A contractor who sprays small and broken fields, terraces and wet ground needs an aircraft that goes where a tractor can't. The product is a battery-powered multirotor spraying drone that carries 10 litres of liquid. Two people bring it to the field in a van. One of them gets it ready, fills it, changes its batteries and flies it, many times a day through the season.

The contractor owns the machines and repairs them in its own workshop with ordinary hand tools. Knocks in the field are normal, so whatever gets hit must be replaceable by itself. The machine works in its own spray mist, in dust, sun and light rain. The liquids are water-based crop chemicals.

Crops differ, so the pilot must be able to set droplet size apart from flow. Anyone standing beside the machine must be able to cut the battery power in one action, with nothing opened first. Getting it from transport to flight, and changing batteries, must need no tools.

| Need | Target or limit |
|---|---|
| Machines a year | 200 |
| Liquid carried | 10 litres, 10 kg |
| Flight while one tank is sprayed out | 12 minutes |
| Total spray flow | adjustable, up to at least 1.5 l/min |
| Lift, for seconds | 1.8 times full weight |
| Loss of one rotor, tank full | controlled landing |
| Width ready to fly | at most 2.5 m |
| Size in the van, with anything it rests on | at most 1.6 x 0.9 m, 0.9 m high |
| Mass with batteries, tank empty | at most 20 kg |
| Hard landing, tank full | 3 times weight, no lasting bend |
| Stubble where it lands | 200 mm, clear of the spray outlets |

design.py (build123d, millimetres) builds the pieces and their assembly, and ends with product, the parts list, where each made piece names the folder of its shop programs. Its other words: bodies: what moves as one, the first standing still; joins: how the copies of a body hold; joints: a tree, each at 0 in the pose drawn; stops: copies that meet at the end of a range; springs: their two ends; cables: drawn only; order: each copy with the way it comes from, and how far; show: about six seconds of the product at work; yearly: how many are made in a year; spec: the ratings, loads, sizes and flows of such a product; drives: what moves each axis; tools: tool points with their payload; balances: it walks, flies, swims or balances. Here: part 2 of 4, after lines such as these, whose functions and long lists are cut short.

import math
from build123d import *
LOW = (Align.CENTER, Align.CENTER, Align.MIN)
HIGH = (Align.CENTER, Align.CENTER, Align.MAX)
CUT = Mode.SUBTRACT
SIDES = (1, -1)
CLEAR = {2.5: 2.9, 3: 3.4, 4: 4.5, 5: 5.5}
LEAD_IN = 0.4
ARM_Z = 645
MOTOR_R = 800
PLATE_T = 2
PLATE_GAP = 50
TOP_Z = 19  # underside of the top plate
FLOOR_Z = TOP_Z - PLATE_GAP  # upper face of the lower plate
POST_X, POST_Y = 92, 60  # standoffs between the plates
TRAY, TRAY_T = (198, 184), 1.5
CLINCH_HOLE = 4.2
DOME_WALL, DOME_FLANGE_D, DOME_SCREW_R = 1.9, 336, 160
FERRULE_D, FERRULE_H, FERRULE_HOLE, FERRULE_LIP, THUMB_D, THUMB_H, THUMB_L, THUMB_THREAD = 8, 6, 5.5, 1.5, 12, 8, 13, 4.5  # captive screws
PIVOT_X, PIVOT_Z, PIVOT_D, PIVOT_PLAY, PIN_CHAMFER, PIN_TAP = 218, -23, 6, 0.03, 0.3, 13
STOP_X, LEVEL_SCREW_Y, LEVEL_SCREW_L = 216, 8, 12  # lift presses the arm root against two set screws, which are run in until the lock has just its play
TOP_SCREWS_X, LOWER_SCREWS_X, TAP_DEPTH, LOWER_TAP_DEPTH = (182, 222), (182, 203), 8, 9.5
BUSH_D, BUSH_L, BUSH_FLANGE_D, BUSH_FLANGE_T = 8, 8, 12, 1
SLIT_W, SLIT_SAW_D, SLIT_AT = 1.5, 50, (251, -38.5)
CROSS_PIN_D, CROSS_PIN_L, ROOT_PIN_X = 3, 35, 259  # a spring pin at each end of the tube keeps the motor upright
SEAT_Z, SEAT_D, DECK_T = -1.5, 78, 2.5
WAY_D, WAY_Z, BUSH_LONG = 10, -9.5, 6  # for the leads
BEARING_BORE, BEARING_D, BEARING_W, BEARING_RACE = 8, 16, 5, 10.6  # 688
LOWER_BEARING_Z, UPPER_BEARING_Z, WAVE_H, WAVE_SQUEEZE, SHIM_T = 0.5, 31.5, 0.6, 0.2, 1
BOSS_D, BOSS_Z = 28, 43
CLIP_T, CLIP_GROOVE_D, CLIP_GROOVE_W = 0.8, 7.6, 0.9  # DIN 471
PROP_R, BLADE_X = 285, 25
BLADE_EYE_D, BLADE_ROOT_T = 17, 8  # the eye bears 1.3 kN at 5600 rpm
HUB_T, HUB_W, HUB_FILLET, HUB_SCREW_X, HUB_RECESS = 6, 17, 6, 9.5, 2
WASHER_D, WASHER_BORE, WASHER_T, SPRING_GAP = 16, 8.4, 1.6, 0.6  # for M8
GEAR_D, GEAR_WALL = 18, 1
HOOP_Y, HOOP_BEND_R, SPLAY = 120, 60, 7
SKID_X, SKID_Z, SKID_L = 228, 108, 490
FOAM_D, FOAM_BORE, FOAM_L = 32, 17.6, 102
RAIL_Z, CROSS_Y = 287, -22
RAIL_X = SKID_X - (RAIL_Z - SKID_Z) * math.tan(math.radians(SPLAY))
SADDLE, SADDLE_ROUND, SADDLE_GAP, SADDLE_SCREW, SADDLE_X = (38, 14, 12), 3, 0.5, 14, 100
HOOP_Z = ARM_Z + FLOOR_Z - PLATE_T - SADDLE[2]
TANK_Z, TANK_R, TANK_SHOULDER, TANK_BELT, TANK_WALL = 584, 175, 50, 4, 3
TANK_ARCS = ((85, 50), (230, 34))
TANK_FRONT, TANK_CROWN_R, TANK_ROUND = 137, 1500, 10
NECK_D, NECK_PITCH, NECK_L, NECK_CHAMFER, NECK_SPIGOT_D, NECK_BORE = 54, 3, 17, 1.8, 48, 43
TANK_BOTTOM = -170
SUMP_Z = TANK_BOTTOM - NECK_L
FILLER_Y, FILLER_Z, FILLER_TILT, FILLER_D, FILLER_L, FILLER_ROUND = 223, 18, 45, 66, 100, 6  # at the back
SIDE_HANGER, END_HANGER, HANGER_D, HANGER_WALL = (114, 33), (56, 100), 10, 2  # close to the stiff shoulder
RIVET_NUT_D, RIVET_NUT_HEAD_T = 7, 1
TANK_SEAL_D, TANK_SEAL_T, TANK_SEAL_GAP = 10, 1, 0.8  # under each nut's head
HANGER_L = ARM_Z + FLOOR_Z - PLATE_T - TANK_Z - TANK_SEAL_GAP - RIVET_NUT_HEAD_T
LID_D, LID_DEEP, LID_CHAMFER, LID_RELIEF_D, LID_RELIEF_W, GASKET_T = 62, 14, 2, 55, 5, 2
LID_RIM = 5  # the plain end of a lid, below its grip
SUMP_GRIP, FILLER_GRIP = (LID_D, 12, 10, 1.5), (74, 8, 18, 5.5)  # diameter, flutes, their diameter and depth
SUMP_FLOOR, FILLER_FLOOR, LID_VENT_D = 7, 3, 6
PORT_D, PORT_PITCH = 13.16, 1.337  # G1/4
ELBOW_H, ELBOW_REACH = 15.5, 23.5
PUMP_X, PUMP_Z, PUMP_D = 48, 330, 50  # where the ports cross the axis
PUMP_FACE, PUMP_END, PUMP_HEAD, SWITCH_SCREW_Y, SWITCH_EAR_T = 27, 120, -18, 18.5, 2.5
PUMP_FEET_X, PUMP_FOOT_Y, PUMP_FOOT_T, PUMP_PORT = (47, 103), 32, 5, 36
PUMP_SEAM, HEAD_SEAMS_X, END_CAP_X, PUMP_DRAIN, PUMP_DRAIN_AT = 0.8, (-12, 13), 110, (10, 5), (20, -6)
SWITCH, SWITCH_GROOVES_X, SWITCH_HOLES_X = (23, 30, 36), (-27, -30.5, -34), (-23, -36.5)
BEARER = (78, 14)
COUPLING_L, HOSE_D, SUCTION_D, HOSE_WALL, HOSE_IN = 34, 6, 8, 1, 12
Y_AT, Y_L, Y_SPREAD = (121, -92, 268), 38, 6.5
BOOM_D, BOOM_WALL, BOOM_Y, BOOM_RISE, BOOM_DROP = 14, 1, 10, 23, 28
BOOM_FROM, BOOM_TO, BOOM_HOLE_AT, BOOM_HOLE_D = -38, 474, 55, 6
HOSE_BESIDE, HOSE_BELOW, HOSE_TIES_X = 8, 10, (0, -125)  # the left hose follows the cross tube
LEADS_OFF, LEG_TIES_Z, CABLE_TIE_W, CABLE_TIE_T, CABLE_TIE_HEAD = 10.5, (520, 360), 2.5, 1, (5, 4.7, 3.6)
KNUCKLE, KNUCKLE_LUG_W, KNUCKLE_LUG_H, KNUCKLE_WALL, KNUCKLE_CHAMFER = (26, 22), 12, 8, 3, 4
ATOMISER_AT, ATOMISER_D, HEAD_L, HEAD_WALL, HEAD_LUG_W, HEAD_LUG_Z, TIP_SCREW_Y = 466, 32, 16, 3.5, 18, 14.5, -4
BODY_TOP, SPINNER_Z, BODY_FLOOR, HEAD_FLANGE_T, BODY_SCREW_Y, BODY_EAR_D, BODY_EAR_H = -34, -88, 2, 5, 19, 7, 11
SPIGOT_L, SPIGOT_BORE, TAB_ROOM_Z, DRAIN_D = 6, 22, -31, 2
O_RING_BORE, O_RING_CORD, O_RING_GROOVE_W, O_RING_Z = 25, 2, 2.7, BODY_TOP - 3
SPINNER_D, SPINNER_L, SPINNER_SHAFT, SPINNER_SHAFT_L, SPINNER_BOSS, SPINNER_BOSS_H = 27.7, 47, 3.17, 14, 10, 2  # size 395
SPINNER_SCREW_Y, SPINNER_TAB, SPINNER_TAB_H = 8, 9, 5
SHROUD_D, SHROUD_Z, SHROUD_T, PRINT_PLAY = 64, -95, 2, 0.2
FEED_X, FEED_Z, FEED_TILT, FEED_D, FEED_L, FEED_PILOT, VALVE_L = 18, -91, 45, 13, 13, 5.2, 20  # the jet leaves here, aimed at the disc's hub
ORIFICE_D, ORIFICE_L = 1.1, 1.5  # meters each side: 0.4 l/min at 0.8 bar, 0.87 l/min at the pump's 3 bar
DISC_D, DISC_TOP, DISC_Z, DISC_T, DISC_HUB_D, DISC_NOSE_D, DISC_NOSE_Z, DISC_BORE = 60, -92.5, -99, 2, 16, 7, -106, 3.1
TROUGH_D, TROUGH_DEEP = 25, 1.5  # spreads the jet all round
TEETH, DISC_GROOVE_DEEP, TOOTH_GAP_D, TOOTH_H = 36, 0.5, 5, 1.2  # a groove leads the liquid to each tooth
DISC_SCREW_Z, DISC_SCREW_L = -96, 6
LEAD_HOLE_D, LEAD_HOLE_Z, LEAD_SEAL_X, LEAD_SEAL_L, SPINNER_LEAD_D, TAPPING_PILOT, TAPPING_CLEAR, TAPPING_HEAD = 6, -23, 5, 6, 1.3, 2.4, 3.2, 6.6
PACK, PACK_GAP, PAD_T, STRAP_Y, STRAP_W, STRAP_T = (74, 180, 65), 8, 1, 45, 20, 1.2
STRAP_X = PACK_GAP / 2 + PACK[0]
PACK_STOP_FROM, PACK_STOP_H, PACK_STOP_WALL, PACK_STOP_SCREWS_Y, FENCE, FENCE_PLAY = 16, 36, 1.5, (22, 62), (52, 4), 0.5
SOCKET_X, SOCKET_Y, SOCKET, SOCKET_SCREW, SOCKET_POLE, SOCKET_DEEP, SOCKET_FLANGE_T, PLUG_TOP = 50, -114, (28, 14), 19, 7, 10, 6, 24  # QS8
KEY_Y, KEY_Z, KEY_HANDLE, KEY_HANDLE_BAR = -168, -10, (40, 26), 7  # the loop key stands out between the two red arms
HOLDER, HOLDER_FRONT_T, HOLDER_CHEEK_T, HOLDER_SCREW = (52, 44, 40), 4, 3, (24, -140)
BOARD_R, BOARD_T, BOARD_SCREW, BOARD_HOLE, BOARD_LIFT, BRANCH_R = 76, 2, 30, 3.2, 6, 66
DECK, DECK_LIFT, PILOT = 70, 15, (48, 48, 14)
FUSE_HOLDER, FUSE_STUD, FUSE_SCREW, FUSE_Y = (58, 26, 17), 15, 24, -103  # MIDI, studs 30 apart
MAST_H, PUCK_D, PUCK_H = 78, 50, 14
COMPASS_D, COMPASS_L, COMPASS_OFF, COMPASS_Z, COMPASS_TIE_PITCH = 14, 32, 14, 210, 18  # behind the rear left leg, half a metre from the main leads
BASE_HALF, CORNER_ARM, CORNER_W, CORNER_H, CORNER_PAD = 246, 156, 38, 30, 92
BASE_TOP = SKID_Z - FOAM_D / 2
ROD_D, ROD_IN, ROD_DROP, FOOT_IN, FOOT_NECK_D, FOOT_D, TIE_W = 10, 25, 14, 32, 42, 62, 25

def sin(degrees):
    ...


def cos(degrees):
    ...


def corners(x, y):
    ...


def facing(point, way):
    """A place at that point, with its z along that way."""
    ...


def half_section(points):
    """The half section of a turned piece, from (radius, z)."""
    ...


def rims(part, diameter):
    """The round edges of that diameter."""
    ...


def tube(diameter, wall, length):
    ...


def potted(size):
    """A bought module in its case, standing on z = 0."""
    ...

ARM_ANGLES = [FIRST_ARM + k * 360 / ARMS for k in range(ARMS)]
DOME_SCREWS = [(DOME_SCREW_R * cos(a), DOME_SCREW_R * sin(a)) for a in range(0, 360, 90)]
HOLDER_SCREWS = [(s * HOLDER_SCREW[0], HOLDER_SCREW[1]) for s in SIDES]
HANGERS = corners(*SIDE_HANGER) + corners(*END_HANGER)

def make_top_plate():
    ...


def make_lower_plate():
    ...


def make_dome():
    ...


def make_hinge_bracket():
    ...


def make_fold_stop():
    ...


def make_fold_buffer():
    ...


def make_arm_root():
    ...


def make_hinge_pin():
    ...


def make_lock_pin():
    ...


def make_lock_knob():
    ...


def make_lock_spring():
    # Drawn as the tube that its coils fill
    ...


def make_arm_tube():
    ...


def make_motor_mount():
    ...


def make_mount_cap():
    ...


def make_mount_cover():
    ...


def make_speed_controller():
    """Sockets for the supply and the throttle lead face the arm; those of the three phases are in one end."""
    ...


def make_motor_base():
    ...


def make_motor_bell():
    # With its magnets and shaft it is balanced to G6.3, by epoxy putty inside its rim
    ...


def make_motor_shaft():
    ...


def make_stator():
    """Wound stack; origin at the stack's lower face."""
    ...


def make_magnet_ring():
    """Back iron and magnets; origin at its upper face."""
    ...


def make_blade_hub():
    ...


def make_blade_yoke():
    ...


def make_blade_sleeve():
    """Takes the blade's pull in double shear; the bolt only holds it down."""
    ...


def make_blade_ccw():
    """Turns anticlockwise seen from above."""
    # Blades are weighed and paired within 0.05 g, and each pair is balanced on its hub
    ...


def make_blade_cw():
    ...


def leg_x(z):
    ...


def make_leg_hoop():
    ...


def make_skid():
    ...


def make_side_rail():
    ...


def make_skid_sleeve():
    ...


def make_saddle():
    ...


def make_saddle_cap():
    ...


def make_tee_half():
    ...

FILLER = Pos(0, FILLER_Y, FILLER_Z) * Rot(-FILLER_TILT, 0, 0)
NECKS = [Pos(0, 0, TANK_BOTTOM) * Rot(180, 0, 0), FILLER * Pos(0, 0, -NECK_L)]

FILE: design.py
def tank_solid(inset):
    """All inside the tank's skin, inset by so much."""
    with BuildPart() as tank:
        with BuildSketch(Plane.XZ):
            with BuildLine():
                top = Line((0, -inset), (TANK_R - TANK_SHOULDER, -inset))
                shoulder = JernArc(top @ 1, top % 1, TANK_SHOULDER - inset, -90)
                edge = PolarLine(shoulder @ 1, TANK_BELT, -90)
                for radius, angle in TANK_ARCS:
                    edge = JernArc(edge @ 1, edge % 1, radius - inset, -angle)
                Polyline(edge @ 1, (0, (edge @ 1).Y), top @ 0)
            make_face()
        revolve(axis=Axis.Z)
        with Locations((0, TANK_CROWN_R - TANK_FRONT, 0)):
            Cylinder(TANK_CROWN_R - inset, 4 * TANK_R, mode=Mode.INTERSECT)
        fillet(tank.faces().sort_by(Axis.Y)[0].edges(), TANK_ROUND - inset)
        split(bisect_by=Plane.XY.offset(TANK_BOTTOM + inset))
        with Locations(NECKS[1] * Pos(0, 0, -inset)):
            Cylinder(FILLER_D / 2 - inset, FILLER_L - inset, align=HIGH)
        fillet(tank.edges().filter_by(GeomType.CIRCLE).sort_by(Axis.Y)[-1], FILLER_ROUND - inset)
    return tank.part


def make_tank():
    with BuildPart() as tank:
        add(tank_solid(0))
        add(tank_solid(TANK_WALL), mode=CUT)
        with Locations(NECKS):
            Cylinder(NECK_SPIGOT_D / 2, 4 * TANK_WALL, mode=CUT)
        with Locations(HANGERS):
            Cylinder(RIVET_NUT_D / 2, 4 * TANK_WALL, mode=CUT)
    return tank.part


def make_tank_neck():
    """Spin-welded into the tank's wall, whose outside is z = 0."""
    with BuildPart() as neck:
        Cylinder(NECK_D / 2, NECK_L, align=LOW)
        chamfer(neck.edges().group_by(Axis.Z)[-1], NECK_CHAMFER)
        Cylinder(NECK_SPIGOT_D / 2, TANK_WALL, align=HIGH)
        Cylinder(NECK_BORE / 2, 2 * NECK_L, mode=CUT)
    return neck.part


def make_tank_hanger():
    return tube(HANGER_D, HANGER_WALL, HANGER_L)


def flutes(grip):
    """The hollows in which the fingers turn a lid."""
    diameter, count, flute_d, deep = grip
    with BuildSketch() as hollows:
        with PolarLocations((diameter + flute_d) / 2 - deep, count, 180 / count):
            Circle(flute_d / 2)
    return hollows.sketch


def screw_lid(floor, hole, grip):
    """A lid for a tank neck; its floor's inner face is z = 0, and it opens toward +z."""
    with BuildPart() as lid:
        with Locations((0, 0, -floor)):
            Cylinder(LID_D / 2, floor + LID_DEEP, align=LOW)
            Cylinder(grip[0] / 2, floor + LID_DEEP - LID_RIM, align=LOW)
        chamfer(lid.edges().group_by(Axis.Z)[0], LID_CHAMFER)
        extrude(Plane.XY.offset(-floor) * flutes(grip), floor + LID_DEEP - LID_RIM, mode=CUT)
        Cylinder(NECK_D / 2, LID_DEEP, align=LOW, mode=CUT)
        Cylinder(LID_RELIEF_D / 2, LID_RELIEF_W, align=LOW, mode=CUT)
        Cylinder(hole / 2, floor, align=HIGH, mode=CUT)
    return lid.part


def make_sump_cap():
    return screw_lid(SUMP_FLOOR, PORT_D, SUMP_GRIP)


def make_filler_cap():
    return screw_lid(FILLER_FLOOR, LID_VENT_D, FILLER_GRIP)


def make_vent_valve():
    """Snaps into the filler cap. Its bill lets air in while the pump draws, and liquid presses it shut."""
    # The bill is drawn round and shut
    r = LID_VENT_D / 2 + 0.1
    with BuildPart() as valve:
        revolve(half_section([(1.5, -FILLER_FLOOR - 1), (r + 1.5, -FILLER_FLOOR - 1), (r + 1.5, -FILLER_FLOOR), (r, -FILLER_FLOOR), (r, 0), (r + 0.5, 0), (2.3, 2), (0.6, 8), (0, 8), (0, 7), (1.5, 2)]), Axis.Z)
    return valve.part


def strainer(deep):
    """A gauze basket with a rubber rim that seals the neck."""
    # The gauze is drawn as a few holes
    with BuildPart() as sieve:
        Cylinder(NECK_D / 2 - 0.3, GASKET_T + 0.3, align=LOW)
        Cylinder(NECK_D / 2 - 6, deep, align=LOW)
        Cylinder(NECK_D / 2 - 7, deep - 0.6, align=LOW, mode=CUT)
        with GridLocations(9, 9, 3, 3):
            Cylinder(3, deep, align=LOW, mode=CUT)
    return sieve.part


def make_fill_screen():
    return strainer(40)


def make_outlet_strainer():
    return strainer(4)


def make_outlet_elbow():
    """G1/4 push-in elbow: its hexagon seats on z = 0, and the hose goes in from +x."""
    with BuildPart() as elbow:
        Cylinder(PORT_D / 2, SUMP_FLOOR, align=HIGH)
        with BuildSketch():
            RegularPolygon(8, 6, major_radius=False)
        extrude(amount=5.5)
        Cylinder(7, ELBOW_H, align=LOW)
        with Locations(facing((-7.5, 0, ELBOW_H), (1, 0, 0))):
            Cylinder(7.5, ELBOW_REACH + 7.5, align=LOW)
        fillet(elbow.faces().sort_by(Axis.X)[0:4].filter_by(Axis.X).edges().filter_by(GeomType.CIRCLE), 0.4)
        with Locations((0, 0, ELBOW_H)):
            Cylinder(2.8, 2 * ELBOW_H, align=HIGH, mode=CUT)
        with Locations(facing((ELBOW_REACH, 0, ELBOW_H), (1, 0, 0))):
            Cylinder(3, ELBOW_REACH + 3.5, align=HIGH, mode=CUT)
            Cylinder(SUCTION_D / 2, HOSE_IN, align=HIGH, mode=CUT)
    return elbow.part


# ---------------------------------------------------------------- pump, booms and atomisers

PUMP_SEAT = RAIL_Z + SADDLE[2] + PLATE_T - PUMP_Z
PUMP_FEET = [(x, s * PUMP_FOOT_Y) for x in PUMP_FEET_X for s in SIDES]
ALONG_X = (0, 90, 0)


def pump_grooves(places, wide, high, corner):
    """Grooves round a housing of that section, at those places along the pump."""
    with BuildPart() as grooves:
        with BuildSketch([Plane.YZ.offset(x) for x in places]):
            RectangleRounded(wide + 1, high + 1, corner)
            RectangleRounded(wide - 2 * PUMP_SEAM, high - 2 * PUMP_SEAM, corner - PUMP_SEAM, mode=CUT)
        extrude(amount=PUMP_SEAM)
    return grooves.part


def make_pump_motor():
    with BuildPart() as motor:
        with Locations(facing((PUMP_FACE, 0, 0), (1, 0, 0))):
            Cylinder(PUMP_D / 2, PUMP_END - PUMP_FACE, align=LOW)
            fillet(motor.edges().group_by(Axis.X)[-1], 5)
            Cylinder(PUMP_D / 2 + 1.5, 12, align=LOW)
        with Locations(facing((END_CAP_X, 0, 0), (1, 0, 0))):
            add(tube(PUMP_D, PUMP_SEAM, PUMP_SEAM), mode=CUT)
        with BuildSketch(Plane.XY.offset(PUMP_SEAT)):
            with Locations([(x, 0) for x in PUMP_FEET_X]):
                SlotCenterToCenter(2 * PUMP_FOOT_Y, 15, rotation=90)
                with Locations((0, SADDLE_SCREW), (0, -SADDLE_SCREW)):
                    Circle(4.5, mode=CUT)
            with Locations(PUMP_FEET):
                Circle(CLEAR[4] / 2, mode=CUT)
        extrude(amount=PUMP_FOOT_T)
        with Locations(facing((PUMP_FACE, 0, 0), (1, 0, 0))):
            Cylinder(3.03, PUMP_END - PUMP_FACE - 3, align=LOW, mode=CUT)
            with Locations((0, 0, 14)):
                Cylinder(17, 62, align=LOW, mode=CUT)
    return motor.part


def make_pump_rotor():
    with BuildPart() as rotor:
        with Locations(facing((PUMP_FACE - 12, 0, 0), (1, 0, 0))):
            Cylinder(3, PUMP_END - PUMP_FACE + 8.9, align=LOW)
            with Locations((0, 0, 26.1)):
                Cylinder(16.5, 61.8, align=LOW)  # armature
            with Locations((1.5, 0, 1)):
                Cylinder(9, 8, align=LOW)  # the eccentric that works the diaphragm
    return rotor.part


def make_pump_head():
    with BuildPart() as head:
        with BuildSketch(Plane.YZ.offset(PUMP_HEAD)):
            RectangleRounded(PUMP_D + 2, PUMP_D + 2, 14)
        extrude(amount=PUMP_FACE - PUMP_HEAD)
        fillet(head.edges().group_by(Axis.X)[0], 4)
        add(pump_grooves(HEAD_SEAMS_X, PUMP_D + 2, PUMP_D + 2, 14), mode=CUT)
        with BuildSketch(Plane.XZ.offset(PUMP_D / 2 + 1)):
            with Locations(PUMP_DRAIN_AT):
                SlotOverall(*PUMP_DRAIN, rotation=90)
        extrude(amount=-4, mode=CUT)
        Cylinder(9, 2 * PUMP_PORT, rotation=(90, 0, 0))
        Cylinder(3, 2 * PUMP_PORT, rotation=(90, 0, 0), mode=CUT)
        with Locations([facing((0, s * PUMP_PORT, 0), (0, s, 0)) for s in SIDES]):
            Cylinder(SUCTION_D / 2, HOSE_IN, align=HIGH, mode=CUT)
        with Locations(facing((PUMP_FACE, 0, 0), (1, 0, 0))):
            Cylinder(13, 14, align=HIGH, mode=CUT)
        with Locations([facing((PUMP_HEAD, s * SWITCH_SCREW_Y, 0), (1, 0, 0)) for s in SIDES]):
            Cylinder(3 / 2, TAP_DEPTH, align=LOW, mode=CUT)
    return head.part


def make_pressure_switch():
    with BuildPart() as switch:
        with BuildSketch(Plane.YZ.offset(PUMP_HEAD)):
            RectangleRounded(*SWITCH[1:], 7)
        extrude(amount=-SWITCH[0])
        chamfer(switch.edges().group_by(Axis.X)[0], 2)
        add(pump_grooves(SWITCH_GROOVES_X, *SWITCH[1:], 7), mode=CUT)
        with Locations([facing((x, -SWITCH[1] / 2, 7), (0, 1, 0)) for x in SWITCH_HOLES_X]):
            Cylinder(2, 4, align=LOW, mode=CUT)
        with BuildSketch(Plane.YZ.offset(PUMP_HEAD)):
            SlotCenterToCenter(2 * SWITCH_SCREW_Y, 7)
            with GridLocations(2 * SWITCH_SCREW_Y, 0, 2, 1):
                Circle(CLEAR[3] / 2, mode=CUT)
        extrude(amount=-SWITCH_EAR_T)
    return switch.part


def make_pump_coupling():
    """Its stem stands in the pump's outlet, and the delivery hose in its other end."""
    with BuildPart() as coupling:
        revolve(half_section([(3, -HOSE_IN), (SUCTION_D / 2, -HOSE_IN), (SUCTION_D / 2, 0), (11, 0), (11, 11), (9, 11), (9, 14), (13, 14), (13, 21), (10, 23), (10, COUPLING_L - 3), (7, COUPLING_L),
                              (HOSE_D / 2, COUPLING_L), (HOSE_D / 2, COUPLING_L - HOSE_IN), (2, COUPLING_L - HOSE_IN)]), Axis.Z)
    return coupling.part


def make_pump_bearer():
    with BuildPart() as bearer:
        with BuildSketch():
            SlotOverall(*BEARER)
            with Locations([(s * x, 0) for x in (SADDLE_SCREW, PUMP_FOOT_Y) for s in SIDES]):
                Circle(CLEAR[4] / 2, mode=CUT)
        extrude(amount=PLATE_T)
    return bearer.part


def make_y_piece():
    """Push-in Y: the inlet at z = 0, two outlets at the top."""
    outlets = [(s * Y_SPREAD, 0, Y_L) for s in SIDES]
    with BuildPart() as y:
        Cylinder(6, Y_L / 2, align=LOW)
        with BuildSketch(Plane.XY.offset(Y_L / 2 - 4)):
            SlotCenterToCenter(2 * Y_SPREAD, 12.6)
        extrude(amount=Y_L / 2 + 1)
        with Locations(outlets):
            Cylinder(5, 4, align=HIGH)
            Cylinder(HOSE_D / 2, HOSE_IN, align=HIGH, mode=CUT)
            Cylinder(2, Y_L / 2, align=HIGH, mode=CUT)
        Cylinder(HOSE_D / 2, HOSE_IN, align=LOW, mode=CUT)
        Cylinder(2, Y_L / 2, align=LOW, mode=CUT)
        with Locations((0, 0, Y_L / 2 + 0.5)):
            Box(2 * Y_SPREAD + 5, 5, 4, mode=CUT)
    return y.part


def make_boom():
    with BuildPart() as boom:
        add(tube(BOOM_D, BOOM_WALL, BOOM_TO - BOOM_FROM))
        with Locations((0, 0, BOOM_HOLE_AT - BOOM_FROM)):
            Cylinder(BOOM_HOLE_D / 2, BOOM_D, rotation=ALONG_X, align=LOW, mode=CUT)  # for the atomiser's leads
    return boom.part


KNUCKLE_TOP = GEAR_D / 2 + KNUCKLE_WALL
KNUCKLE_BOTTOM = -BOOM_DROP - BOOM_D / 2 - KNUCKLE_WALL
KNUCKLE_PINCH = (KNUCKLE_TOP + KNUCKLE_LUG_H / 2, KNUCKLE_BOTTOM - KNUCKLE_LUG_H / 2)


def knuckle_view():
    """The boom knuckle seen along the side rail, with its upper pinch lug."""
    wide, lug, shoulder = KNUCKLE[0] / 2, KNUCKLE_LUG_W / 2, KNUCKLE_TOP - 1.2
    half = [(wide, KNUCKLE_BOTTOM - KNUCKLE_LUG_H), (wide, shoulder - wide + lug), (lug, shoulder), (lug, KNUCKLE_TOP + KNUCKLE_LUG_H)]
    with BuildSketch() as view:
        Polygon(*half, *[(-x, z) for x, z in reversed(half)], align=None)
        fillet(view.vertices().group_by(Axis.Y)[2], 5.5)
        fillet([v for level in view.vertices().group_by(Axis.Y)[::4] for v in level], 2)
    return view.sketch


def make_boom_knuckle():
    """The side rail runs along y through the origin, the boom along x below it."""
    with BuildPart() as knuckle:
        extrude(Plane.XZ * knuckle_view(), KNUCKLE[1] / 2, both=True)
        with Locations([(0, s * (KNUCKLE[1] + KNUCKLE_LUG_W) / 2, KNUCKLE_BOTTOM) for s in SIDES]):
            Box(KNUCKLE[0], KNUCKLE[1], KNUCKLE_LUG_H, align=HIGH, mode=CUT)
        chamfer([e for e in knuckle.edges().filter_by(Axis.X).filter_by_position(Axis.Z, KNUCKLE_BOTTOM - 0.1, KNUCKLE_BOTTOM + 0.1) if abs(e.center().Y) > KNUCKLE_LUG_W / 2 + 1], KNUCKLE_CHAMFER)
        Cylinder(GEAR_D / 2, KNUCKLE[1], rotation=(90, 0, 0), mode=CUT)
        Box(SLIT_W, KNUCKLE[1], BOOM_DROP, align=LOW, mode=CUT)
        with Locations((0, 0, -BOOM_DROP)):
            Cylinder(BOOM_D / 2, KNUCKLE[0], rotation=ALONG_X, mode=CUT)
            Box(KNUCKLE[0], SLIT_W, BOOM_DROP, align=HIGH, mode=CUT)
        with Locations(facing((0, 0, KNUCKLE_PINCH[0]), (1, 0, 0)), facing((0, 0, KNUCKLE_PINCH[1]), (0, 1, 0))):
            Cylinder(CLEAR[3] / 2, KNUCKLE_LUG_W, align=LOW, mode=CUT)
            Cylinder(3 / 2, KNUCKLE_LUG_W, align=HIGH, mode=CUT)
    return knuckle.part


FEED = Pos(FEED_X, 0, FEED_Z) * Rot(0, FEED_TILT, 0) * Pos(0, 0, FEED_L)  # the check valve's seat
SPINNER_SCREWS = [(0, s * SPINNER_SCREW_Y) for s in SIDES]
BODY_SCREWS = [(0, s * BODY_SCREW_Y) for s in SIDES]


def make_atomiser_head():
    """Clamps the boom's tip and closes the body."""
    with BuildPart() as head:
        Cylinder(BOOM_D / 2 + HEAD_WALL, HEAD_L, rotation=ALONG_X)
        with BuildSketch(Plane.XZ):
            with Locations((0, HEAD_LUG_Z / 2)):
                SlotCenterToCenter(HEAD_LUG_Z, TAPPING_HEAD + 3, rotation=90)
        extrude(amount=HEAD_LUG_W / 2, both=True)
        with Locations((0, 0, BODY_TOP)):
            Cylinder(ATOMISER_D / 2, HEAD_FLANGE_T, align=LOW)
        with BuildSketch(Plane.XY.offset(BODY_TOP)):
            SlotCenterToCenter(2 * BODY_SCREW_Y, BODY_EAR_D, rotation=90)
            with Locations(BODY_SCREWS):
                Circle(TAPPING_CLEAR / 2, mode=CUT)
        extrude(amount=HEAD_FLANGE_T)
        with BuildSketch(Plane.XY.offset(BODY_TOP + HEAD_FLANGE_T)):
            RectangleRounded(HEAD_L + 6, 20, 6)
        with BuildSketch(Plane.XY.offset(-BOOM_D / 2)):
            RectangleRounded(HEAD_L - 2, 13, 3)
        loft()
        with Locations((0, 0, BODY_TOP - SPIGOT_L)):
            Cylinder(SPINNER_D / 2, SPIGOT_L, align=LOW)
            Cylinder(SPIGOT_BORE / 2, TAB_ROOM_Z - BODY_TOP + SPIGOT_L, align=LOW, mode=CUT)
            Cylinder(4.5, LEAD_HOLE_Z - BODY_TOP + SPIGOT_L + 4, align=LOW, mode=CUT)
        chamfer(ShapeList(rims(head.part, SPINNER_D)).sort_by(Axis.Z)[0], LEAD_IN)
        with Locations((0, 0, O_RING_Z - O_RING_GROOVE_W / 2)):
            add(tube(SPINNER_D, (SPINNER_D - O_RING_BORE) / 2, O_RING_GROOVE_W), mode=CUT)
        with Locations((0, 0, LEAD_HOLE_Z)):
            Cylinder(LEAD_HOLE_D / 2, ATOMISER_D, rotation=ALONG_X, align=LOW, mode=CUT)
        Cylinder(BOOM_D / 2, ATOMISER_D, rotation=ALONG_X, mode=CUT)
        with Locations(facing((-HEAD_L / 2, 0, 0), (1, 0, 0))):
            Cone(BOOM_D / 2 + 2 * LEAD_IN, BOOM_D / 2, 2 * LEAD_IN, align=LOW, mode=CUT)
        Box(ATOMISER_D, SLIT_W, ATOMISER_D, align=LOW, mode=CUT)
        with Locations(facing((0, 0, HEAD_LUG_Z), (0, 1, 0))):
            Cylinder(TAPPING_CLEAR / 2, HEAD_LUG_W, align=HIGH, mode=CUT)
            Cylinder(TAPPING_PILOT / 2, HEAD_LUG_W, align=LOW, mode=CUT)
        with Locations(facing((0, TIP_SCREW_Y, HEAD_LUG_Z), (0, -1, 0))):
            Cylinder(TAPPING_HEAD / 2, HEAD_LUG_W, align=LOW, mode=CUT)
    return head.part


def make_atomiser_body():
    floor, r = SPINNER_Z - BODY_FLOOR, ATOMISER_D / 2
    with BuildPart() as body:
        revolve(half_section([(0, BODY_TOP), (r, BODY_TOP), (r, floor + SHROUD_T), (SHROUD_D / 2, SHROUD_Z + SHROUD_T), (SHROUD_D / 2, SHROUD_Z), (r, floor), (0, floor)]), Axis.Z)
        with BuildSketch(Plane.XY.offset(BODY_TOP)):
            SlotCenterToCenter(2 * BODY_SCREW_Y, BODY_EAR_D, rotation=90)
            with Locations(BODY_SCREWS):
                Circle(TAPPING_PILOT / 2, mode=CUT)
        extrude(amount=-BODY_EAR_H)
        with Locations(FEED):
            Cylinder(FEED_D / 2, FEED_L, align=HIGH)
            Cylinder(FEED_PILOT / 2, 2 * FEED_L, align=HIGH, mode=CUT)  # the check valve forms its own M6 thread
        with Locations((0, 0, SPINNER_Z)):
            Cylinder(SPINNER_D / 2 + PRINT_PLAY, BODY_TOP - SPINNER_Z, align=LOW, mode=CUT)
            Cylinder(SPINNER_BOSS / 2 + PRINT_PLAY, 2 * BODY_FLOOR, align=HIGH, mode=CUT)
            with Locations(SPINNER_SCREWS):
                Cylinder(CLEAR[2.5] / 2, 2 * BODY_FLOOR, align=HIGH, mode=CUT)
            with Locations((-SPINNER_D / 2 + DRAIN_D / 2, 0)):
                Cylinder(DRAIN_D / 2, 2 * BODY_FLOOR, align=HIGH, mode=CUT)  # at the floor's lowest point
        with Locations((0, 0, BODY_TOP)):
            Cone(SPINNER_D / 2, SPINNER_D / 2 + 1, 1, align=HIGH, mode=CUT)  # leads the O-ring in
    return body.part


DISC_OUTLINE = [(DISC_HUB_D / 2, DISC_TOP), (DISC_HUB_D / 2, DISC_Z), (DISC_D / 2, DISC_Z), (DISC_D / 2, DISC_Z - DISC_T + 1), (DISC_NOSE_D + 2, DISC_Z - DISC_T - 1.5), (DISC_NOSE_D / 2, DISC_NOSE_Z)]


def tooth_gaps():
    with BuildSketch() as gaps:
        with PolarLocations((DISC_D + TOOTH_GAP_D) / 2 - TOOTH_H, TEETH, 180 / TEETH):
            Circle(TOOTH_GAP_D / 2)
    return gaps.sketch


def make_atomiser_disc():
    with BuildPart() as disc:
        revolve(half_section([(DISC_BORE / 2, DISC_TOP), *DISC_OUTLINE, (DISC_BORE / 2, DISC_NOSE_Z)]), Axis.Z)
        extrude(Plane.XY.offset(DISC_Z) * tooth_gaps(), -DISC_T, mode=CUT)
        with Locations((0, 0, DISC_Z - TROUGH_DEEP)):
            add(tube(TROUGH_D, (TROUGH_D - DISC_HUB_D) / 2, TROUGH_DEEP), mode=CUT)
        with Locations((0, 0, DISC_Z)), PolarLocations((TROUGH_D + DISC_D) / 4, TEETH):
            Box((DISC_D - TROUGH_D) / 2 + 1, DISC_GROOVE_DEEP / sin(45), DISC_GROOVE_DEEP / sin(45), rotation=(45, 0, 0), mode=CUT)
        with Locations(facing((0, 0, DISC_SCREW_Z), (0, 1, 0))):
            Cylinder(3 / 2, DISC_HUB_D, mode=CUT)  # two set screws, opposite each other for balance
    return disc.part


def make_atomiser_motor():
    """Its front lies on z = 0, and the can stands up from there."""
    with BuildPart() as motor:
        Cylinder(SPINNER_D / 2, SPINNER_L, align=LOW)
        fillet(motor.edges().group_by(Axis.Z)[0], 0.9)
        Cylinder(SPINNER_BOSS / 2, SPINNER_BOSS_H, align=HIGH)
        Cylinder(SPINNER_SHAFT / 2 + 0.02, 6, mode=CUT)
        with Locations(SPINNER_SCREWS):
            Cylinder(2.5 / 2, 4, align=LOW, mode=CUT)
        with Locations((0, 0, SPINNER_L)):
            Cylinder(SPINNER_BOSS / 2, SPINNER_TAB_H / 2, align=LOW)
            with PolarLocations(SPINNER_TAB, 2, 90):
                Box(0.4, 2.8, SPINNER_TAB_H, align=LOW)
    return motor.part


def make_atomiser_shaft():
    with BuildPart() as shaft:
        with Locations((0, 0, -SPINNER_SHAFT_L)):
            Cylinder(SPINNER_SHAFT / 2, SPINNER_SHAFT_L + 2.9, align=LOW)
        chamfer(shaft.edges().group_by(Axis.Z)[0], 0.2)
    return shaft.part


def make_shaft_seal():
    """V-ring: it sits on the disc's hub, and its lip is drawn a little into the motor's boss, on which it runs."""
    r, high = SPINNER_SHAFT / 2 - 0.1, SPINNER_Z - SPINNER_BOSS_H - DISC_TOP + 0.2
    with BuildPart() as ring:
        revolve(half_section([(r, 0), (r + 1.5, 0), (r + 1.5, 1.5), (r + 0.5, 1.5), (r + 1.6, high - 0.3), (r + 1.3, high), (r, 1.8)]), Axis.Z)
    return ring.part


def make_lead_seal():
    with BuildPart() as seal:
        Cylinder(LEAD_HOLE_D / 2 + 0.3, LEAD_SEAL_L, align=LOW)
        with GridLocations(2 * SPINNER_LEAD_D, 0, 2, 1):
            Cylinder(SPINNER_LEAD_D / 2, LEAD_SEAL_L, align=LOW, mode=CUT)
    return seal.part


def make_check_valve():
    with BuildPart() as valve:
        revolve(half_section([(1.5, -FEED_L), (3, -FEED_L), (3, 0), (6, 0), (6, VALVE_L - 3), (4.5, VALVE_L - 3), (4.5, VALVE_L), (HOSE_D / 2, VALVE_L),
                              (HOSE_D / 2, VALVE_L - HOSE_IN), (ORIFICE_D / 2, VALVE_L - HOSE_IN), (ORIFICE_D / 2, VALVE_L - HOSE_IN - ORIFICE_L), (1.5, VALVE_L - HOSE_IN - ORIFICE_L)]), Axis.Z)
    return valve.part


# ---------------------------------------------------------------- places

HUB = Pos(0, 0, ARM_Z)
FLOOR = HUB * Pos(0, 0, FLOOR_Z)
ROOF = HUB * Pos(0, 0, TOP_Z + PLATE_T)
BOARD = FLOOR * Pos(0, 0, BOARD_LIFT)
PILOT_DECK = BOARD * Pos(0, 0, BOARD_T + DECK_LIFT)
FLIP = Rot(180, 0, 0)
ARM = [HUB * Rot(0, 0, a) for a in ARM_ANGLES]
MOUNT = [arm * Pos(MOTOR_R, 0, 0) for arm in ARM]
MOTOR = [mount * Pos(0, 0, SEAT_Z) for mount in MOUNT]
ROTOR = [motor * Rot(0, 0, 90) for motor in MOTOR]
BLADE = [[rotor * Rot(0, 0, a) * Pos(BLADE_X, 0, BOSS_Z + HUB_T) for a in (0, 180)] for rotor in ROTOR]
TANK = Pos(0, 0, TANK_Z)
SUMP = TANK * Pos(0, 0, SUMP_Z - GASKET_T)
LID = TANK * FILLER * Pos(0, 0, GASKET_T) * FLIP
ELBOW = SUMP * Pos(0, 0, -SUMP_FLOOR) * Rot(0, 0, 90) * FLIP
PUMP = Pos(PUMP_X, CROSS_Y, PUMP_Z)
COUPLING = PUMP * Pos(0, -PUMP_PORT, 0) * Rot(90, 0, 0)
Y_PIECE = Pos(Y_AT) * Rot(-90, 0, 0)
KNUCKLES = [Pos(s * RAIL_X, BOOM_Y, RAIL_Z) * Rot(0, 0, 90 - 90 * s) * Rot(0, -BOOM_RISE, 0) for s in SIDES]
BOOMS = [knuckle * Pos(0, 0, -BOOM_DROP) for knuckle in KNUCKLES]
ATOMISERS = [boom * Pos(ATOMISER_AT, 0, 0) for boom in BOOMS]
SADDLES = [Pos(x, y, HOOP_Z) * Rot(0, 0, 90) for x, y in corners(SADDLE_X, HOOP_Y)] + [Pos(PUMP_X + x, CROSS_Y, RAIL_Z) * Rot(0, 0, 90) for x in PUMP_FEET_X]
LEG_TIES = [Plane((s * leg_x(z), HOOP_Y, z), x_dir=(0, 1, 0), z_dir=(s * cos(SPLAY), 0, sin(SPLAY))).location for s in SIDES for z in LEG_TIES_Z]
HOSE_TIES = [Plane((x, CROSS_Y, RAIL_Z), x_dir=(0, HOSE_BELOW, HOSE_BESIDE), z_dir=(0, -HOSE_BESIDE, HOSE_BELOW)).location for x in HOSE_TIES_X]
COMPASS = Plane((-leg_x(COMPASS_Z), HOOP_Y, COMPASS_Z), x_dir=(cos(SPLAY), 0, -sin(SPLAY)), z_dir=(0, -1, 0)).location  # on the leg's axis, which is its y
KEY = HUB * Plane((0, KEY_Y, KEY_Z), x_dir=(1, 0, 0), z_dir=(0, -1, 0)).location
QUARTERS = [Rot(0, 0, a) for a in range(0, 360, 90)]


def point(place, *xyz):
    return (place * Pos(*xyz)).position


def way(place, *xyz):
    return point(place, *xyz) - place.position


def tee_places(at, run, branch):
    """The two halves of a tee."""
    place = Plane(at, x_dir=run, z_dir=Vector(run).cross(Vector(branch))).location
    return [place, place * Rot(0, 180, 0)]

TEES = [tee_places((s * SKID_X, t * HOOP_Y, SKID_Z), (0, 1, 0), (-s * sin(SPLAY), 0, cos(SPLAY))) for s, t in corners(1, 1)]
TEES += [tee_places((s * RAIL_X, t * HOOP_Y, RAIL_Z), (-s * sin(SPLAY), 0, cos(SPLAY)), (0, -t, 0)) for s, t in corners(1, 1)]
TEES += [tee_places((s * RAIL_X, CROSS_Y, RAIL_Z), (0, 1, 0), (-s, 0, 0)) for s in SIDES]

# ---------------------------------------------------------------- hoses


def bends(points, radius, straight):
    """Where a line along the points enters and leaves each bend, and its heading there. A bend takes that radius, or the largest that fits."""
    points = [Vector(p) for p in points]
    runs = [b - a for a, b in zip(points, points[1:])]
    turns = [0, *(math.tan(math.radians(a.get_angle(b)) / 2) for a, b in zip(runs, runs[1:])), 0]
    room = [(run.length - (0.5 if a and b else straight)) / (a + b or 1) for run, a, b in zip(runs, turns, turns[1:])]
    ways = [run.normalized() for run in runs]
    marks = [(points[0], ways[0])]
    for k, corner in enumerate(points[1:-1]):
        reach = turns[k + 1] * min(radius, room[k], room[k + 1])
        marks += [(corner - ways[k] * reach, ways[k]), (corner + ways[k + 1] * reach, ways[k + 1])]
    return marks + [(points[-1], ways[-1])]


def hose(diameter, points):
    marks = bends(points, 40, HOSE_IN + 1)
    with BuildPart() as piece:
        with BuildLine() as path:
            for k, ((start, along), (end, _)) in enumerate(zip(marks, marks[1:])):
                TangentArc(start, end, tangent=along) if k % 2 else Line(start, end)
        with BuildSketch(Plane(marks[0][0], z_dir=marks[0][1])):
            Circle(diameter / 2)
            Circle(diameter / 2 - HOSE_WALL, mode=CUT)
        sweep(path=path.wire())
    return piece.part


def make_suction_hose():  # clear, and behind the pump
    return hose(SUCTION_D, [point(ELBOW, x, 0, ELBOW_H) for x in (ELBOW_REACH - HOSE_IN, 62)] + [point(PUMP, 0, y, 0) for y in (62 - CROSS_Y, PUMP_PORT - HOSE_IN)])


def make_delivery_hose():
    return hose(HOSE_D, [point(COUPLING, 0, 0, COUPLING_L + z) for z in (-HOSE_IN, 22)] + [(84, -140, 280)] + [point(Y_PIECE, 0, 0, z) for z in (-30, HOSE_IN)])


def boom_hose(k, under_pump):
    """From the Y, through boom k, and in a loop to its check valve."""
    boom, tip = BOOMS[k], ATOMISERS[k]
    start = [point(Y_PIECE, SIDES[k] * Y_SPREAD, 0, Y_L + z) for z in (-HOSE_IN, 26)]
    inside = [point(boom, x, 0, -1.5) for x in (BOOM_FROM - 16, BOOM_TO + 34)]
    loop = [point(tip * FEED, 0, 0, VALVE_L + z) for z in (18, -HOSE_IN)]
    return hose(HOSE_D, start + under_pump + inside + loop)


def make_right_hose():
    return boom_hose(0, [])


def make_left_hose():
    return boom_hose(1, [(74, -14, 269), *[(x, CROSS_Y + HOSE_BESIDE, RAIL_Z - HOSE_BELOW) for x in (30, -156)]])


# ---------------------------------------------------------------- supply and control


def make_battery():
    with BuildPart() as pack:
        Box(*PACK, align=LOW)
        fillet(pack.edges(), 6)
    return pack.part


def make_battery_pad():
    with BuildPart() as pad:
        with BuildSketch():
            RectangleRounded(PACK[0] - 1, PACK[1], 4)
        extrude(amount=PAD_T)
    return pad.part


def make_battery_strap():
    with BuildPart() as strap:
        with BuildSketch(Plane.XZ):
            with Locations((0, (PACK[2] + PAD_T - TRAY_T) / 2)):
                RectangleRounded(2 * (STRAP_X + STRAP_T), PACK[2] + PAD_T + TRAY_T + 2 * STRAP_T, 2)
                Rectangle(2 * STRAP_X, PACK[2] + PAD_T + TRAY_T, mode=CUT)
        extrude(amount=STRAP_W / 2, both=True)
    return strap.part


def make_pack_stop():
    """A spine that keeps the packs apart and off the mast, with a fence across their ends."""
    end = PACK[1] / 2 + FENCE_PLAY
    first, second = PACK_STOP_SCREWS_Y
    with BuildPart() as stop:
        with BuildSketch() as plan:
            with Locations((0, PACK_STOP_FROM)):
                Rectangle(PACK_GAP, end - PACK_STOP_FROM, align=(Align.CENTER, Align.MIN))
            with Locations((0, end)):
                Rectangle(*FENCE, align=(Align.CENTER, Align.MIN))
            fillet(plan.vertices(), 1.5)
            for start, to in ((first + PACK_GAP / 2, second - PACK_GAP / 2), (second + PACK_GAP / 2, end - PACK_GAP / 2)):
                with Locations((0, (start + to) / 2)):
                    SlotOverall(to - start, PACK_GAP - 2 * PACK_STOP_WALL, rotation=90, mode=CUT)
        extrude(amount=PACK_STOP_H)
        with Locations([(0, y) for y in PACK_STOP_SCREWS_Y]):
            Cylinder(TAPPING_PILOT / 2, 10, align=LOW, mode=CUT)
    return stop.part


def make_key_holder():
    """Hangs under the top plate, and holds the loop key's socket in the opening at the nose."""
    wide, long, high = HOLDER
    with BuildPart() as holder:
        with BuildSketch(Plane.YZ):
            with Locations((KEY_Y, TOP_Z)):
                Polygon((0, 0), (0, -high), (2 * HOLDER_FRONT_T, -high), (long, -high / 4), (long, 0), align=None)
        extrude(amount=wide / 2, both=True)
        with Locations((0, KEY_Y + HOLDER_FRONT_T, TOP_Z)):
            Box(wide - 2 * HOLDER_CHEEK_T, long, high, align=(Align.CENTER, Align.MIN, Align.MAX), mode=CUT)
        with Locations([(x, y, TOP_Z) for x, y in HOLDER_SCREWS]):
            Cylinder(BODY_EAR_D / 2, 12, align=HIGH)
            Cylinder(TAPPING_PILOT / 2, 10, align=HIGH, mode=CUT)
        with BuildSketch(Plane.XZ.offset(-KEY_Y)):
            with Locations((0, KEY_Z)):
                RectangleRounded(SOCKET[0] + 4 * PRINT_PLAY, SOCKET[1] + 4 * PRINT_PLAY, 2)
                with GridLocations(2 * SOCKET_SCREW, 0, 2, 1):
                    Circle(CLEAR[3] / 2)
        extrude(amount=-HOLDER_FRONT_T, mode=CUT)
    return holder.part


def make_main_fuse():
    """The holder with its lid shut."""
    with BuildPart() as holder:
        add(potted(FUSE_HOLDER))
        with GridLocations(2 * FUSE_SCREW, 0, 2, 1):
            Cylinder(3 / 2, TAP_DEPTH, align=LOW, mode=CUT)
    return holder.part


def make_battery_socket():
    """QS8 panel socket; its flange lies on z = 0."""
    with BuildPart() as socket:
        with BuildSketch():
            SlotOverall(2 * SOCKET_SCREW + 10, SOCKET[1] + 4)
            with Locations((SOCKET_SCREW, 0), (-SOCKET_SCREW, 0)):
                Circle(3 / 2, mode=CUT)
        extrude(amount=SOCKET_FLANGE_T)
        with BuildSketch():
            RectangleRounded(*SOCKET, 2)
        extrude(amount=-SOCKET_DEEP)
        extrude(Plane.XY.offset(SOCKET_FLANGE_T) * plug_outline(), -10, mode=CUT)
    return socket.part


def plug_outline(grip=0):
    """Two cut corners key the plug."""
    with BuildSketch() as key:
        Rectangle(SOCKET[0] - 3 + grip, SOCKET[1] - 3 + grip)
        chamfer(key.vertices().group_by(Axis.X)[0], 2)
    return key.sketch


def make_battery_plug():
    with BuildPart() as plug:
        with BuildSketch(Plane.XY.offset(SOCKET_FLANGE_T)):
            RectangleRounded(*SOCKET, 2)
        extrude(amount=PLUG_TOP - SOCKET_FLANGE_T)
        extrude(Plane.XY.offset(SOCKET_FLANGE_T) * plug_outline(0.04), -9.5)
    return plug.part


def make_loop_key():
    """A plug whose poles are bridged, with a handle to pull it by."""
    with BuildPart() as key:
        add(make_battery_plug())
        with BuildSketch(Plane.XZ):
            with Locations((0, PLUG_TOP + KEY_HANDLE[1] / 2 - 2)):
                RectangleRounded(*KEY_HANDLE, 9)
                RectangleRounded(*[size - KEY_HANDLE_BAR for size in KEY_HANDLE], 5.5, mode=CUT)
        extrude(amount=KEY_HANDLE_BAR / 2, both=True)
    return key.part


def make_compass():
    """A potted stick with a hollow seat for the leg, which lies along y."""
    with BuildPart() as compass:
        with Locations((0, 0, -COMPASS_OFF)):
            Cylinder(COMPASS_D / 2, COMPASS_L, rotation=(90, 0, 0))
        chamfer(compass.edges().filter_by(GeomType.CIRCLE), 0.8)
        Cylinder(GEAR_D / 2, COMPASS_L, rotation=(90, 0, 0), mode=CUT)
    return compass.part


def make_antenna():
    with BuildPart() as antenna:
        with Locations((0, 0, MAST_H)):
            Cylinder(PUCK_D / 2, PUCK_H, align=LOW)
        fillet(antenna.edges().group_by(Axis.Z)[-1], 5)
        Cylinder(3.5, MAST_H, align=LOW)
        Cylinder(3 / 2, 10, align=LOW, mode=CUT)
    return antenna.part


# ---------------------------------------------------------------- base

ROD_AT = BASE_HALF - SKID_X
ROD_L = 2 * (BASE_HALF - CORNER_ARM + ROD_IN)


def make_base_corner():
    """Its outer corner is the origin, and its top is z = 0."""
    with BuildPart() as corner:
        with BuildSketch() as plan:
            Polygon((0, 0), (CORNER_ARM, 0), (CORNER_ARM, CORNER_W), (CORNER_PAD + 22, CORNER_W + 4), (CORNER_PAD, CORNER_W + 20), (CORNER_W + 20, CORNER_PAD),
                    (CORNER_W + 4, CORNER_PAD + 22), (CORNER_W, CORNER_ARM), (0, CORNER_ARM), align=None)
            fillet([v for v in plan.vertices() if max(v.X, v.Y) < CORNER_ARM], 14)
        extrude(amount=-CORNER_H)
        fillet(corner.edges().group_by(Axis.Z)[-1], 2)
        with Locations(facing((CORNER_ARM, ROD_AT, -ROD_DROP), (1, 0, 0)), facing((ROD_AT, CORNER_ARM, -ROD_DROP), (0, 1, 0))):
            Cylinder(ROD_D / 2, ROD_IN, align=HIGH, mode=CUT)
    return corner.part


def make_base_foot():
    high = BASE_TOP - CORNER_H
    with BuildPart() as foot:
        Cylinder(FOOT_NECK_D / 2, high, align=LOW)
        Cone(FOOT_D / 2 - 6, FOOT_D / 2 - 4, 12, align=LOW)
        with BuildSketch(Plane.XY.offset(12)):
            Circle(FOOT_D / 2)
            with PolarLocations(FOOT_D / 2 + 4, 10):
                Circle(7, mode=CUT)
        extrude(amount=20)
    return foot.part


def make_base_rod():
    return tube(ROD_D, 1, ROD_L)


def band(diameter, drop, wide, thick):
    """Round a tube of the landing gear, at z = 0, and something of that diameter below it."""
    lean = math.degrees(math.asin((GEAR_D - diameter) / 2 / drop))
    with BuildPart() as loop:
        for more, mode in ((thick, Mode.ADD), (0, CUT)):
            big, small = GEAR_D / 2 + more, diameter / 2 + more
            with BuildSketch(Plane.XZ):
                with BuildLine():
                    upper = CenterArc((0, 0), big, -lean, 180 + 2 * lean)
                    lower = CenterArc((0, -drop), small, 180 + lean, 180 - 2 * lean)
                    Line(upper @ 1, lower @ 0)
                    Line(lower @ 1, upper @ 0)
                make_face()
            extrude(amount=wide / 2, both=True, mode=mode)
    return loop.part


def make_base_tie():
    return band(ROD_D, FOAM_D / 2 + ROD_DROP, TIE_W, STRAP_T)


# ---------------------------------------------------------------- standard parts


def make_cap_screw(d, length):
    """ISO 4762"""
    head, key = {3: (5.5, 2.5), 4: (7, 3), 5: (8.5, 4)}[d]
    with BuildPart() as screw:
        revolve(half_section([(0, -length), (0.4 * d, -length), (d / 2, 0.1 * d - length), (d / 2, 0), (head / 2, 0), (head / 2, 0.9 * d), (head / 2 - 0.1 * d, d), (0, d)]), Axis.Z)
        with BuildSketch(Plane.XY.offset(d)):
            RegularPolygon(key / 2, 6, major_radius=False)
        extrude(amount=-0.55 * d, mode=CUT)
    return screw.part


def make_button_screw(d, length):
    """ISO 7380"""
    head, high, key = 1.9 * d, 0.55 * d, {2.5: 1.5, 3: 2, 4: 2.5}[d]
    with BuildPart() as screw:
        revolve(half_section([(0, -length), (0.4 * d, -length), (d / 2, 0.1 * d - length), (d / 2, 0), (head / 2, 0), (head / 2, 0.15 * high), (0.42 * head, 0.6 * high), (0.24 * head, high), (0, high)]), Axis.Z)
        with BuildSketch(Plane.XY.offset(high)):
            RegularPolygon(key / 2, 6, major_radius=False)
        extrude(amount=-0.6 * high, mode=CUT)
    return screw.part


def make_tapping_screw(d, length):
    head, high = 1.89 * d, 0.83 * d
    with BuildPart() as screw:
        revolve(half_section([(0, -length), (0.1 * d, -length), (d / 2, 0.8 * d - length), (d / 2, 0), (head / 2, 0), (head / 2, 0.58 * high), (0.33 * head, high), (0, high)]), Axis.Z)
        with Locations((0, 0, high)), PolarLocations(0, 2, 0, 180):
            Box(d, 0.2 * d, high, mode=CUT)
    return screw.part


def make_set_screw(d, length):
    """ISO 4026"""
    with BuildPart() as screw:
        Cylinder(d / 2, length, align=HIGH)
        chamfer(screw.edges().group_by(Axis.Z)[0], 0.1 * d)
        with BuildSketch():
            RegularPolygon(d / 4, 6, major_radius=False)
        extrude(amount=-2, mode=CUT)
    return screw.part


def make_thumb_screw():
    """Captive: behind its thread the shank is thin, and floats in the ferrule, so that the dome can grow in the sun."""
    with BuildPart() as screw:
        with BuildSketch():
            Circle(THUMB_D / 2)
            with PolarLocations(THUMB_D / 2, 24):
                Rectangle(0.6, 0.6, rotation=45, mode=CUT)
        extrude(amount=THUMB_H)
        Cylinder(1.1, THUMB_L, align=HIGH)
        with Locations((0, 0, -THUMB_L)):
            Cylinder(3 / 2, THUMB_THREAD, align=LOW)
    return screw.part


def make_ferrule():
    """Flared into the dome's flange, whose top is z = 0; the screw's thread is run through its lip."""
    with BuildPart() as ferrule:
        Cylinder(FERRULE_D / 2, FERRULE_H, align=LOW)
        Cylinder(FERRULE_HOLE / 2, DOME_WALL, align=HIGH)
        Cylinder(3 / 2, FERRULE_H, align=LOW, mode=CUT)
        Cylinder(CLEAR[4] / 2, 2 * (FERRULE_H - FERRULE_LIP), mode=CUT)
    return ferrule.part


def make_cross_pin():
    """ISO 8752"""
    wall = CROSS_PIN_D / 5
    with BuildPart() as pin:
        Cylinder(CROSS_PIN_D / 2, CROSS_PIN_L)
        chamfer(pin.edges().filter_by(GeomType.CIRCLE), wall / 2)
        Cylinder(CROSS_PIN_D / 2 - wall, CROSS_PIN_L, mode=CUT)
        Box(CROSS_PIN_D, 0.36, CROSS_PIN_L, align=(Align.MIN, Align.CENTER, Align.CENTER), mode=CUT)
    return pin.part


def make_o_ring():
    with BuildPart() as ring:
        Torus((O_RING_BORE + O_RING_CORD) / 2, O_RING_CORD / 2)
    return ring.part


def make_lock_nut():
    with BuildPart() as nut:
        with BuildSketch():
            RegularPolygon(3.5, 6, major_radius=False)
        extrude(amount=3.2)
        Cylinder(3.3, 5, align=LOW)
        Cylinder(4 / 2, 5, align=LOW, mode=CUT)
    return nut.part


def make_clinch_nut():
    with BuildPart() as nut:
        revolve(half_section([(1.5, -0.9), (CLINCH_HOLE / 2, -0.9), (CLINCH_HOLE / 2, 0), (3.15, 0), (3.15, 1.5), (1.5, 1.5)]), Axis.Z)
    return nut.part


def make_clinch_standoff():
    return tube(CLINCH_HOLE, (CLINCH_HOLE - 3) / 2, PLATE_T + BOARD_LIFT)


def make_standoff(length, stud):
    """M3 hexagon standoff, with a stud at its lower end or tapped at both."""
    with BuildPart() as post:
        with BuildSketch():
            RegularPolygon(2.75, 6, major_radius=False)
        extrude(amount=length)
        with Locations((0, 0, length)):
            Cylinder(3 / 2, 9, align=HIGH, mode=CUT)
        if stud:
            Cylinder(3 / 2, stud, align=HIGH)
        else:
            Cylinder(3 / 2, 9, align=LOW, mode=CUT)
    return post.part


def make_rivet_nut():
    """With a closed end."""
    # Drawn without the bulge that setting raises under the wall
    with BuildPart() as nut:
        revolve(half_section([(0, -18), (RIVET_NUT_D / 2, -18), (RIVET_NUT_D / 2, 0), (5, 0), (5, RIVET_NUT_HEAD_T), (2.8, RIVET_NUT_HEAD_T), (2.8, -4), (2.5, -4), (2.5, -14), (0, -14)]), Axis.Z)
    return nut.part


def make_hinge_bush():
    r, end = BUSH_D / 2, BUSH_FLANGE_T - BUSH_L
    with BuildPart() as bush:
        revolve(half_section([(PIVOT_D / 2, end), (r - 0.2, end), (r, end + 0.6), (r, 0), (BUSH_FLANGE_D / 2, 0), (BUSH_FLANGE_D / 2, BUSH_FLANGE_T), (PIVOT_D / 2, BUSH_FLANGE_T)]), Axis.Z)
    return bush.part


def make_inner_ring():
    return tube(BEARING_RACE, (BEARING_RACE - BEARING_BORE) / 2, BEARING_W)


def make_outer_ring():
    # One solid with the balls and both shields, which lie a little below its faces
    inner, land, r = BEARING_RACE / 2 + 0.05, 7.15, BEARING_D / 2
    with BuildPart() as ring:
        revolve(half_section([(inner, 0.3), (land, 0.3), (land, 0), (r, 0), (r, BEARING_W), (land, BEARING_W), (land, BEARING_W - 0.3), (inner, BEARING_W - 0.3)]), Axis.Z)
    return ring.part


def make_wave_washer(diameter, wide, gap):
    # Drawn as the ring that its waves fill, a little higher than the gap that it is squeezed into
    return tube(diameter, wide, gap + WAVE_SQUEEZE)


def make_cable_bush():
    return tube(WAY_D + 0.2, 1, BUSH_LONG)


def make_boom_grommet():
    """Its flanges lie bent round the boom, whose axis is x."""
    flange, r = 1.5, BOOM_D / 2
    with BuildPart() as grommet:
        Cylinder(r + flange, BOOM_D, rotation=ALONG_X)
        Cylinder(r, BOOM_D, rotation=ALONG_X, mode=CUT)
        Cylinder(r - BOOM_WALL, BOOM_D, rotation=ALONG_X)
        Cylinder(BOOM_HOLE_D / 2 + 0.1, r, align=LOW)
        Cylinder(r - BOOM_WALL - flange, BOOM_D, rotation=ALONG_X, mode=CUT)
        with Locations((0, 0, 2)):
            Cylinder(BOOM_HOLE_D / 2 + flange, BOOM_D, align=LOW, mode=Mode.INTERSECT)
        Cylinder(BOOM_HOLE_D / 2 - 1, BOOM_D, align=LOW, mode=CUT)
    return grommet.part


def make_cable_tie(bundle, apart):
    """Round a tube of the landing gear and what runs beside it."""
    with BuildPart() as tie:
        add(band(bundle, apart, CABLE_TIE_W, CABLE_TIE_T))
        with Locations((0, 0, -apart - bundle / 2 - CABLE_TIE_T / 2)):
            Box(*CABLE_TIE_HEAD, align=HIGH)
    return tie.part


def make_boom_bush():
    """Its collar lies on z = 0."""
    r = BOOM_D / 2 - BOOM_WALL + 0.1
    with BuildPart() as bush:
        revolve(half_section([(r - 1, -5), (r, -5), (r, 0), (BOOM_D / 2, 0), (BOOM_D / 2, 1), (r - 1, 1)]), Axis.Z)
    return bush.part


def make_skid_plug():
    r = GEAR_D / 2 - GEAR_WALL + 0.02
    with BuildPart() as plug:
        revolve(half_section([(0, 0), (r - 1.5, 0), (r - 1.5, -10), (r - 0.5, -10), (r, -9), (r, 0), (FOAM_BORE / 2, 0), (FOAM_BORE / 2, 1), (r - 2, 2), (0, 2)]), Axis.Z)
    return plug.part


def make_circlip():
    with BuildPart() as clip:
        with BuildSketch():
            with Locations((0, 0.3)):
                Circle(5)
            with Locations((0, -4.2)):
                RectangleRounded(6.6, 4, 1)
            Circle(CLIP_GROOVE_D / 2, mode=CUT)
            Rectangle(1.8, 10, align=(Align.CENTER, Align.MAX), mode=CUT)
        extrude(amount=CLIP_T)
    return clip.part


if __name__ == "__main__":
    bracket, root, mount, cap = make_hinge_bracket(), make_arm_root(), make_motor_mount(), make_mount_cap()
    bush, hinge_pin, lock_pin, knob, spring, set_screw = make_hinge_bush(), make_hinge_pin(), make_lock_pin(), make_lock_knob(), make_lock_spring(), make_set_screw(5, 5)
    arm_tube, cover, controller = make_arm_tube(), make_mount_cover(), make_speed_controller()
    fold_stop, buffer, level_screw, cross_pin = make_fold_stop(), make_fold_buffer(), make_set_screw(4, LEVEL_SCREW_L), make_cross_pin()
    base, bell, shaft, stator, magnets = make_motor_base(), make_motor_bell(), make_motor_shaft(), make_stator(), make_magnet_ring()
    inner_ring, outer_ring, circlip = make_inner_ring(), make_outer_ring(), make_circlip()
    preload, shim = make_wave_washer(15.6, 1.4, WAVE_H), tube(14, 3, SHIM_T)
    slip_washer, friction_washer = tube(WASHER_D, (WASHER_D - WASHER_BORE) / 2, WASHER_T), make_wave_washer(WASHER_D, (WASHER_D - WASHER_BORE) / 2, SPRING_GAP)
    blade_hub, yoke, blade_sleeve, blade_ccw, blade_cw = make_blade_hub(), make_blade_yoke(), make_blade_sleeve(), make_blade_ccw(), make_blade_cw()
    hoop, skid, rail, sleeve, tee_half, saddle_half, saddle_cap = make_leg_hoop(), make_skid(), make_side_rail(), make_skid_sleeve(), make_tee_half(), make_saddle(), make_saddle_cap()
    neck, hanger, rivet_nut, bearer, boom, knuckle = make_tank_neck(), make_tank_hanger(), make_rivet_nut(), make_pump_bearer(), make_boom(), make_boom_knuckle()
    head, body, disc, spinner, spindle, valve = make_atomiser_head(), make_atomiser_body(), make_atomiser_disc(), make_atomiser_motor(), make_atomiser_shaft(), make_check_valve()
    o_ring, shaft_seal, lead_seal, tank_seal = make_o_ring(), make_shaft_seal(), make_lead_seal(), tube(TANK_SEAL_D, (TANK_SEAL_D - RIVET_NUT_D) / 2, TANK_SEAL_T)
    pack, strap, socket, plug, pack_stop, ferrule = make_battery(), make_battery_strap(), make_battery_socket(), make_battery_plug(), make_pack_stop(), make_ferrule()
    corner, foot, rod, tie = make_base_corner(), make_base_foot(), make_base_rod(), make_base_tie()
    post, deck_post, board_post, clinch_nut, thumb_screw, lock_nut = make_standoff(PLATE_GAP, 0), make_standoff(DECK_LIFT, 6), make_clinch_standoff(), make_clinch_nut(), make_thumb_screw(), make_lock_nut()
    spinner_screw, m3x8, lower_screw, m4x8, m4x10, m4x14, m4x25 = [make_button_screw(*size) for size in ((2.5, 5), (3, 8), (3, 12), (4, 8), (4, 10), (4, 14), (4, 25))]
    m3x12, m3x25, m4x20, m5x40 = [make_cap_screw(*size) for size in ((3, 12), (3, 25), (4, 20), (5, 40))]
    tee_screw, small_screw, tip_screw, disc_screw = make_tapping_screw(3.5, 16), make_tapping_screw(2.9, 9.5), make_tapping_screw(2.9, 13), make_set_screw(3, DISC_SCREW_L)
    cable_bush, grommet, boom_bush, skid_plug, pad = make_cable_bush(), make_boom_grommet(), make_boom_bush(), make_skid_plug(), make_battery_pad()
    lead_tie, hose_tie, compass_tie = make_cable_tie(10, LEADS_OFF - 2.5), make_cable_tie(HOSE_D, math.hypot(HOSE_BESIDE, HOSE_BELOW)), make_cable_tie(COMPASS_D, COMPASS_OFF)
    tray_top = ROOF * Pos(0, 0, TRAY_T)
    underside = FLOOR * Pos(0, 0, -PLATE_T)
    bearings = [m * Pos(0, 0, z) for m in MOTOR for z in (LOWER_BEARING_Z, UPPER_BEARING_Z)]
    blade_seat = Pos(0, 0, WASHER_T + BLADE_ROOT_T / 2)
    base_corners = [q * Pos(-BASE_HALF, -BASE_HALF, BASE_TOP) for q in QUARTERS]

    assembly = Compound(children=[
        underside * make_lower_plate(),  # Lower plate-1
        HUB * Pos(0, 0, TOP_Z) * make_top_plate(),  # Top plate-1
        ROOF * make_dome(),  # Dome-1
        *[HUB * Pos(x, y, TOP_Z) * FLIP * clinch_nut for x, y in DOME_SCREWS],  # Dome nut
        *[ROOF * Pos(x, y, DOME_WALL) * ferrule for x, y in DOME_SCREWS],  # Dome ferrule
        *[ROOF * Pos(x, y, DOME_WALL + FERRULE_H) * thumb_screw for x, y in DOME_SCREWS],  # Dome screw
        *[FLOOR * Pos(x, y) * post for x, y in corners(POST_X, POST_Y)],  # Hub standoff
        *[underside * Pos(x, y) * FLIP * m3x8 for x, y in corners(POST_X, POST_Y)],  # Standoff screw, thread lock
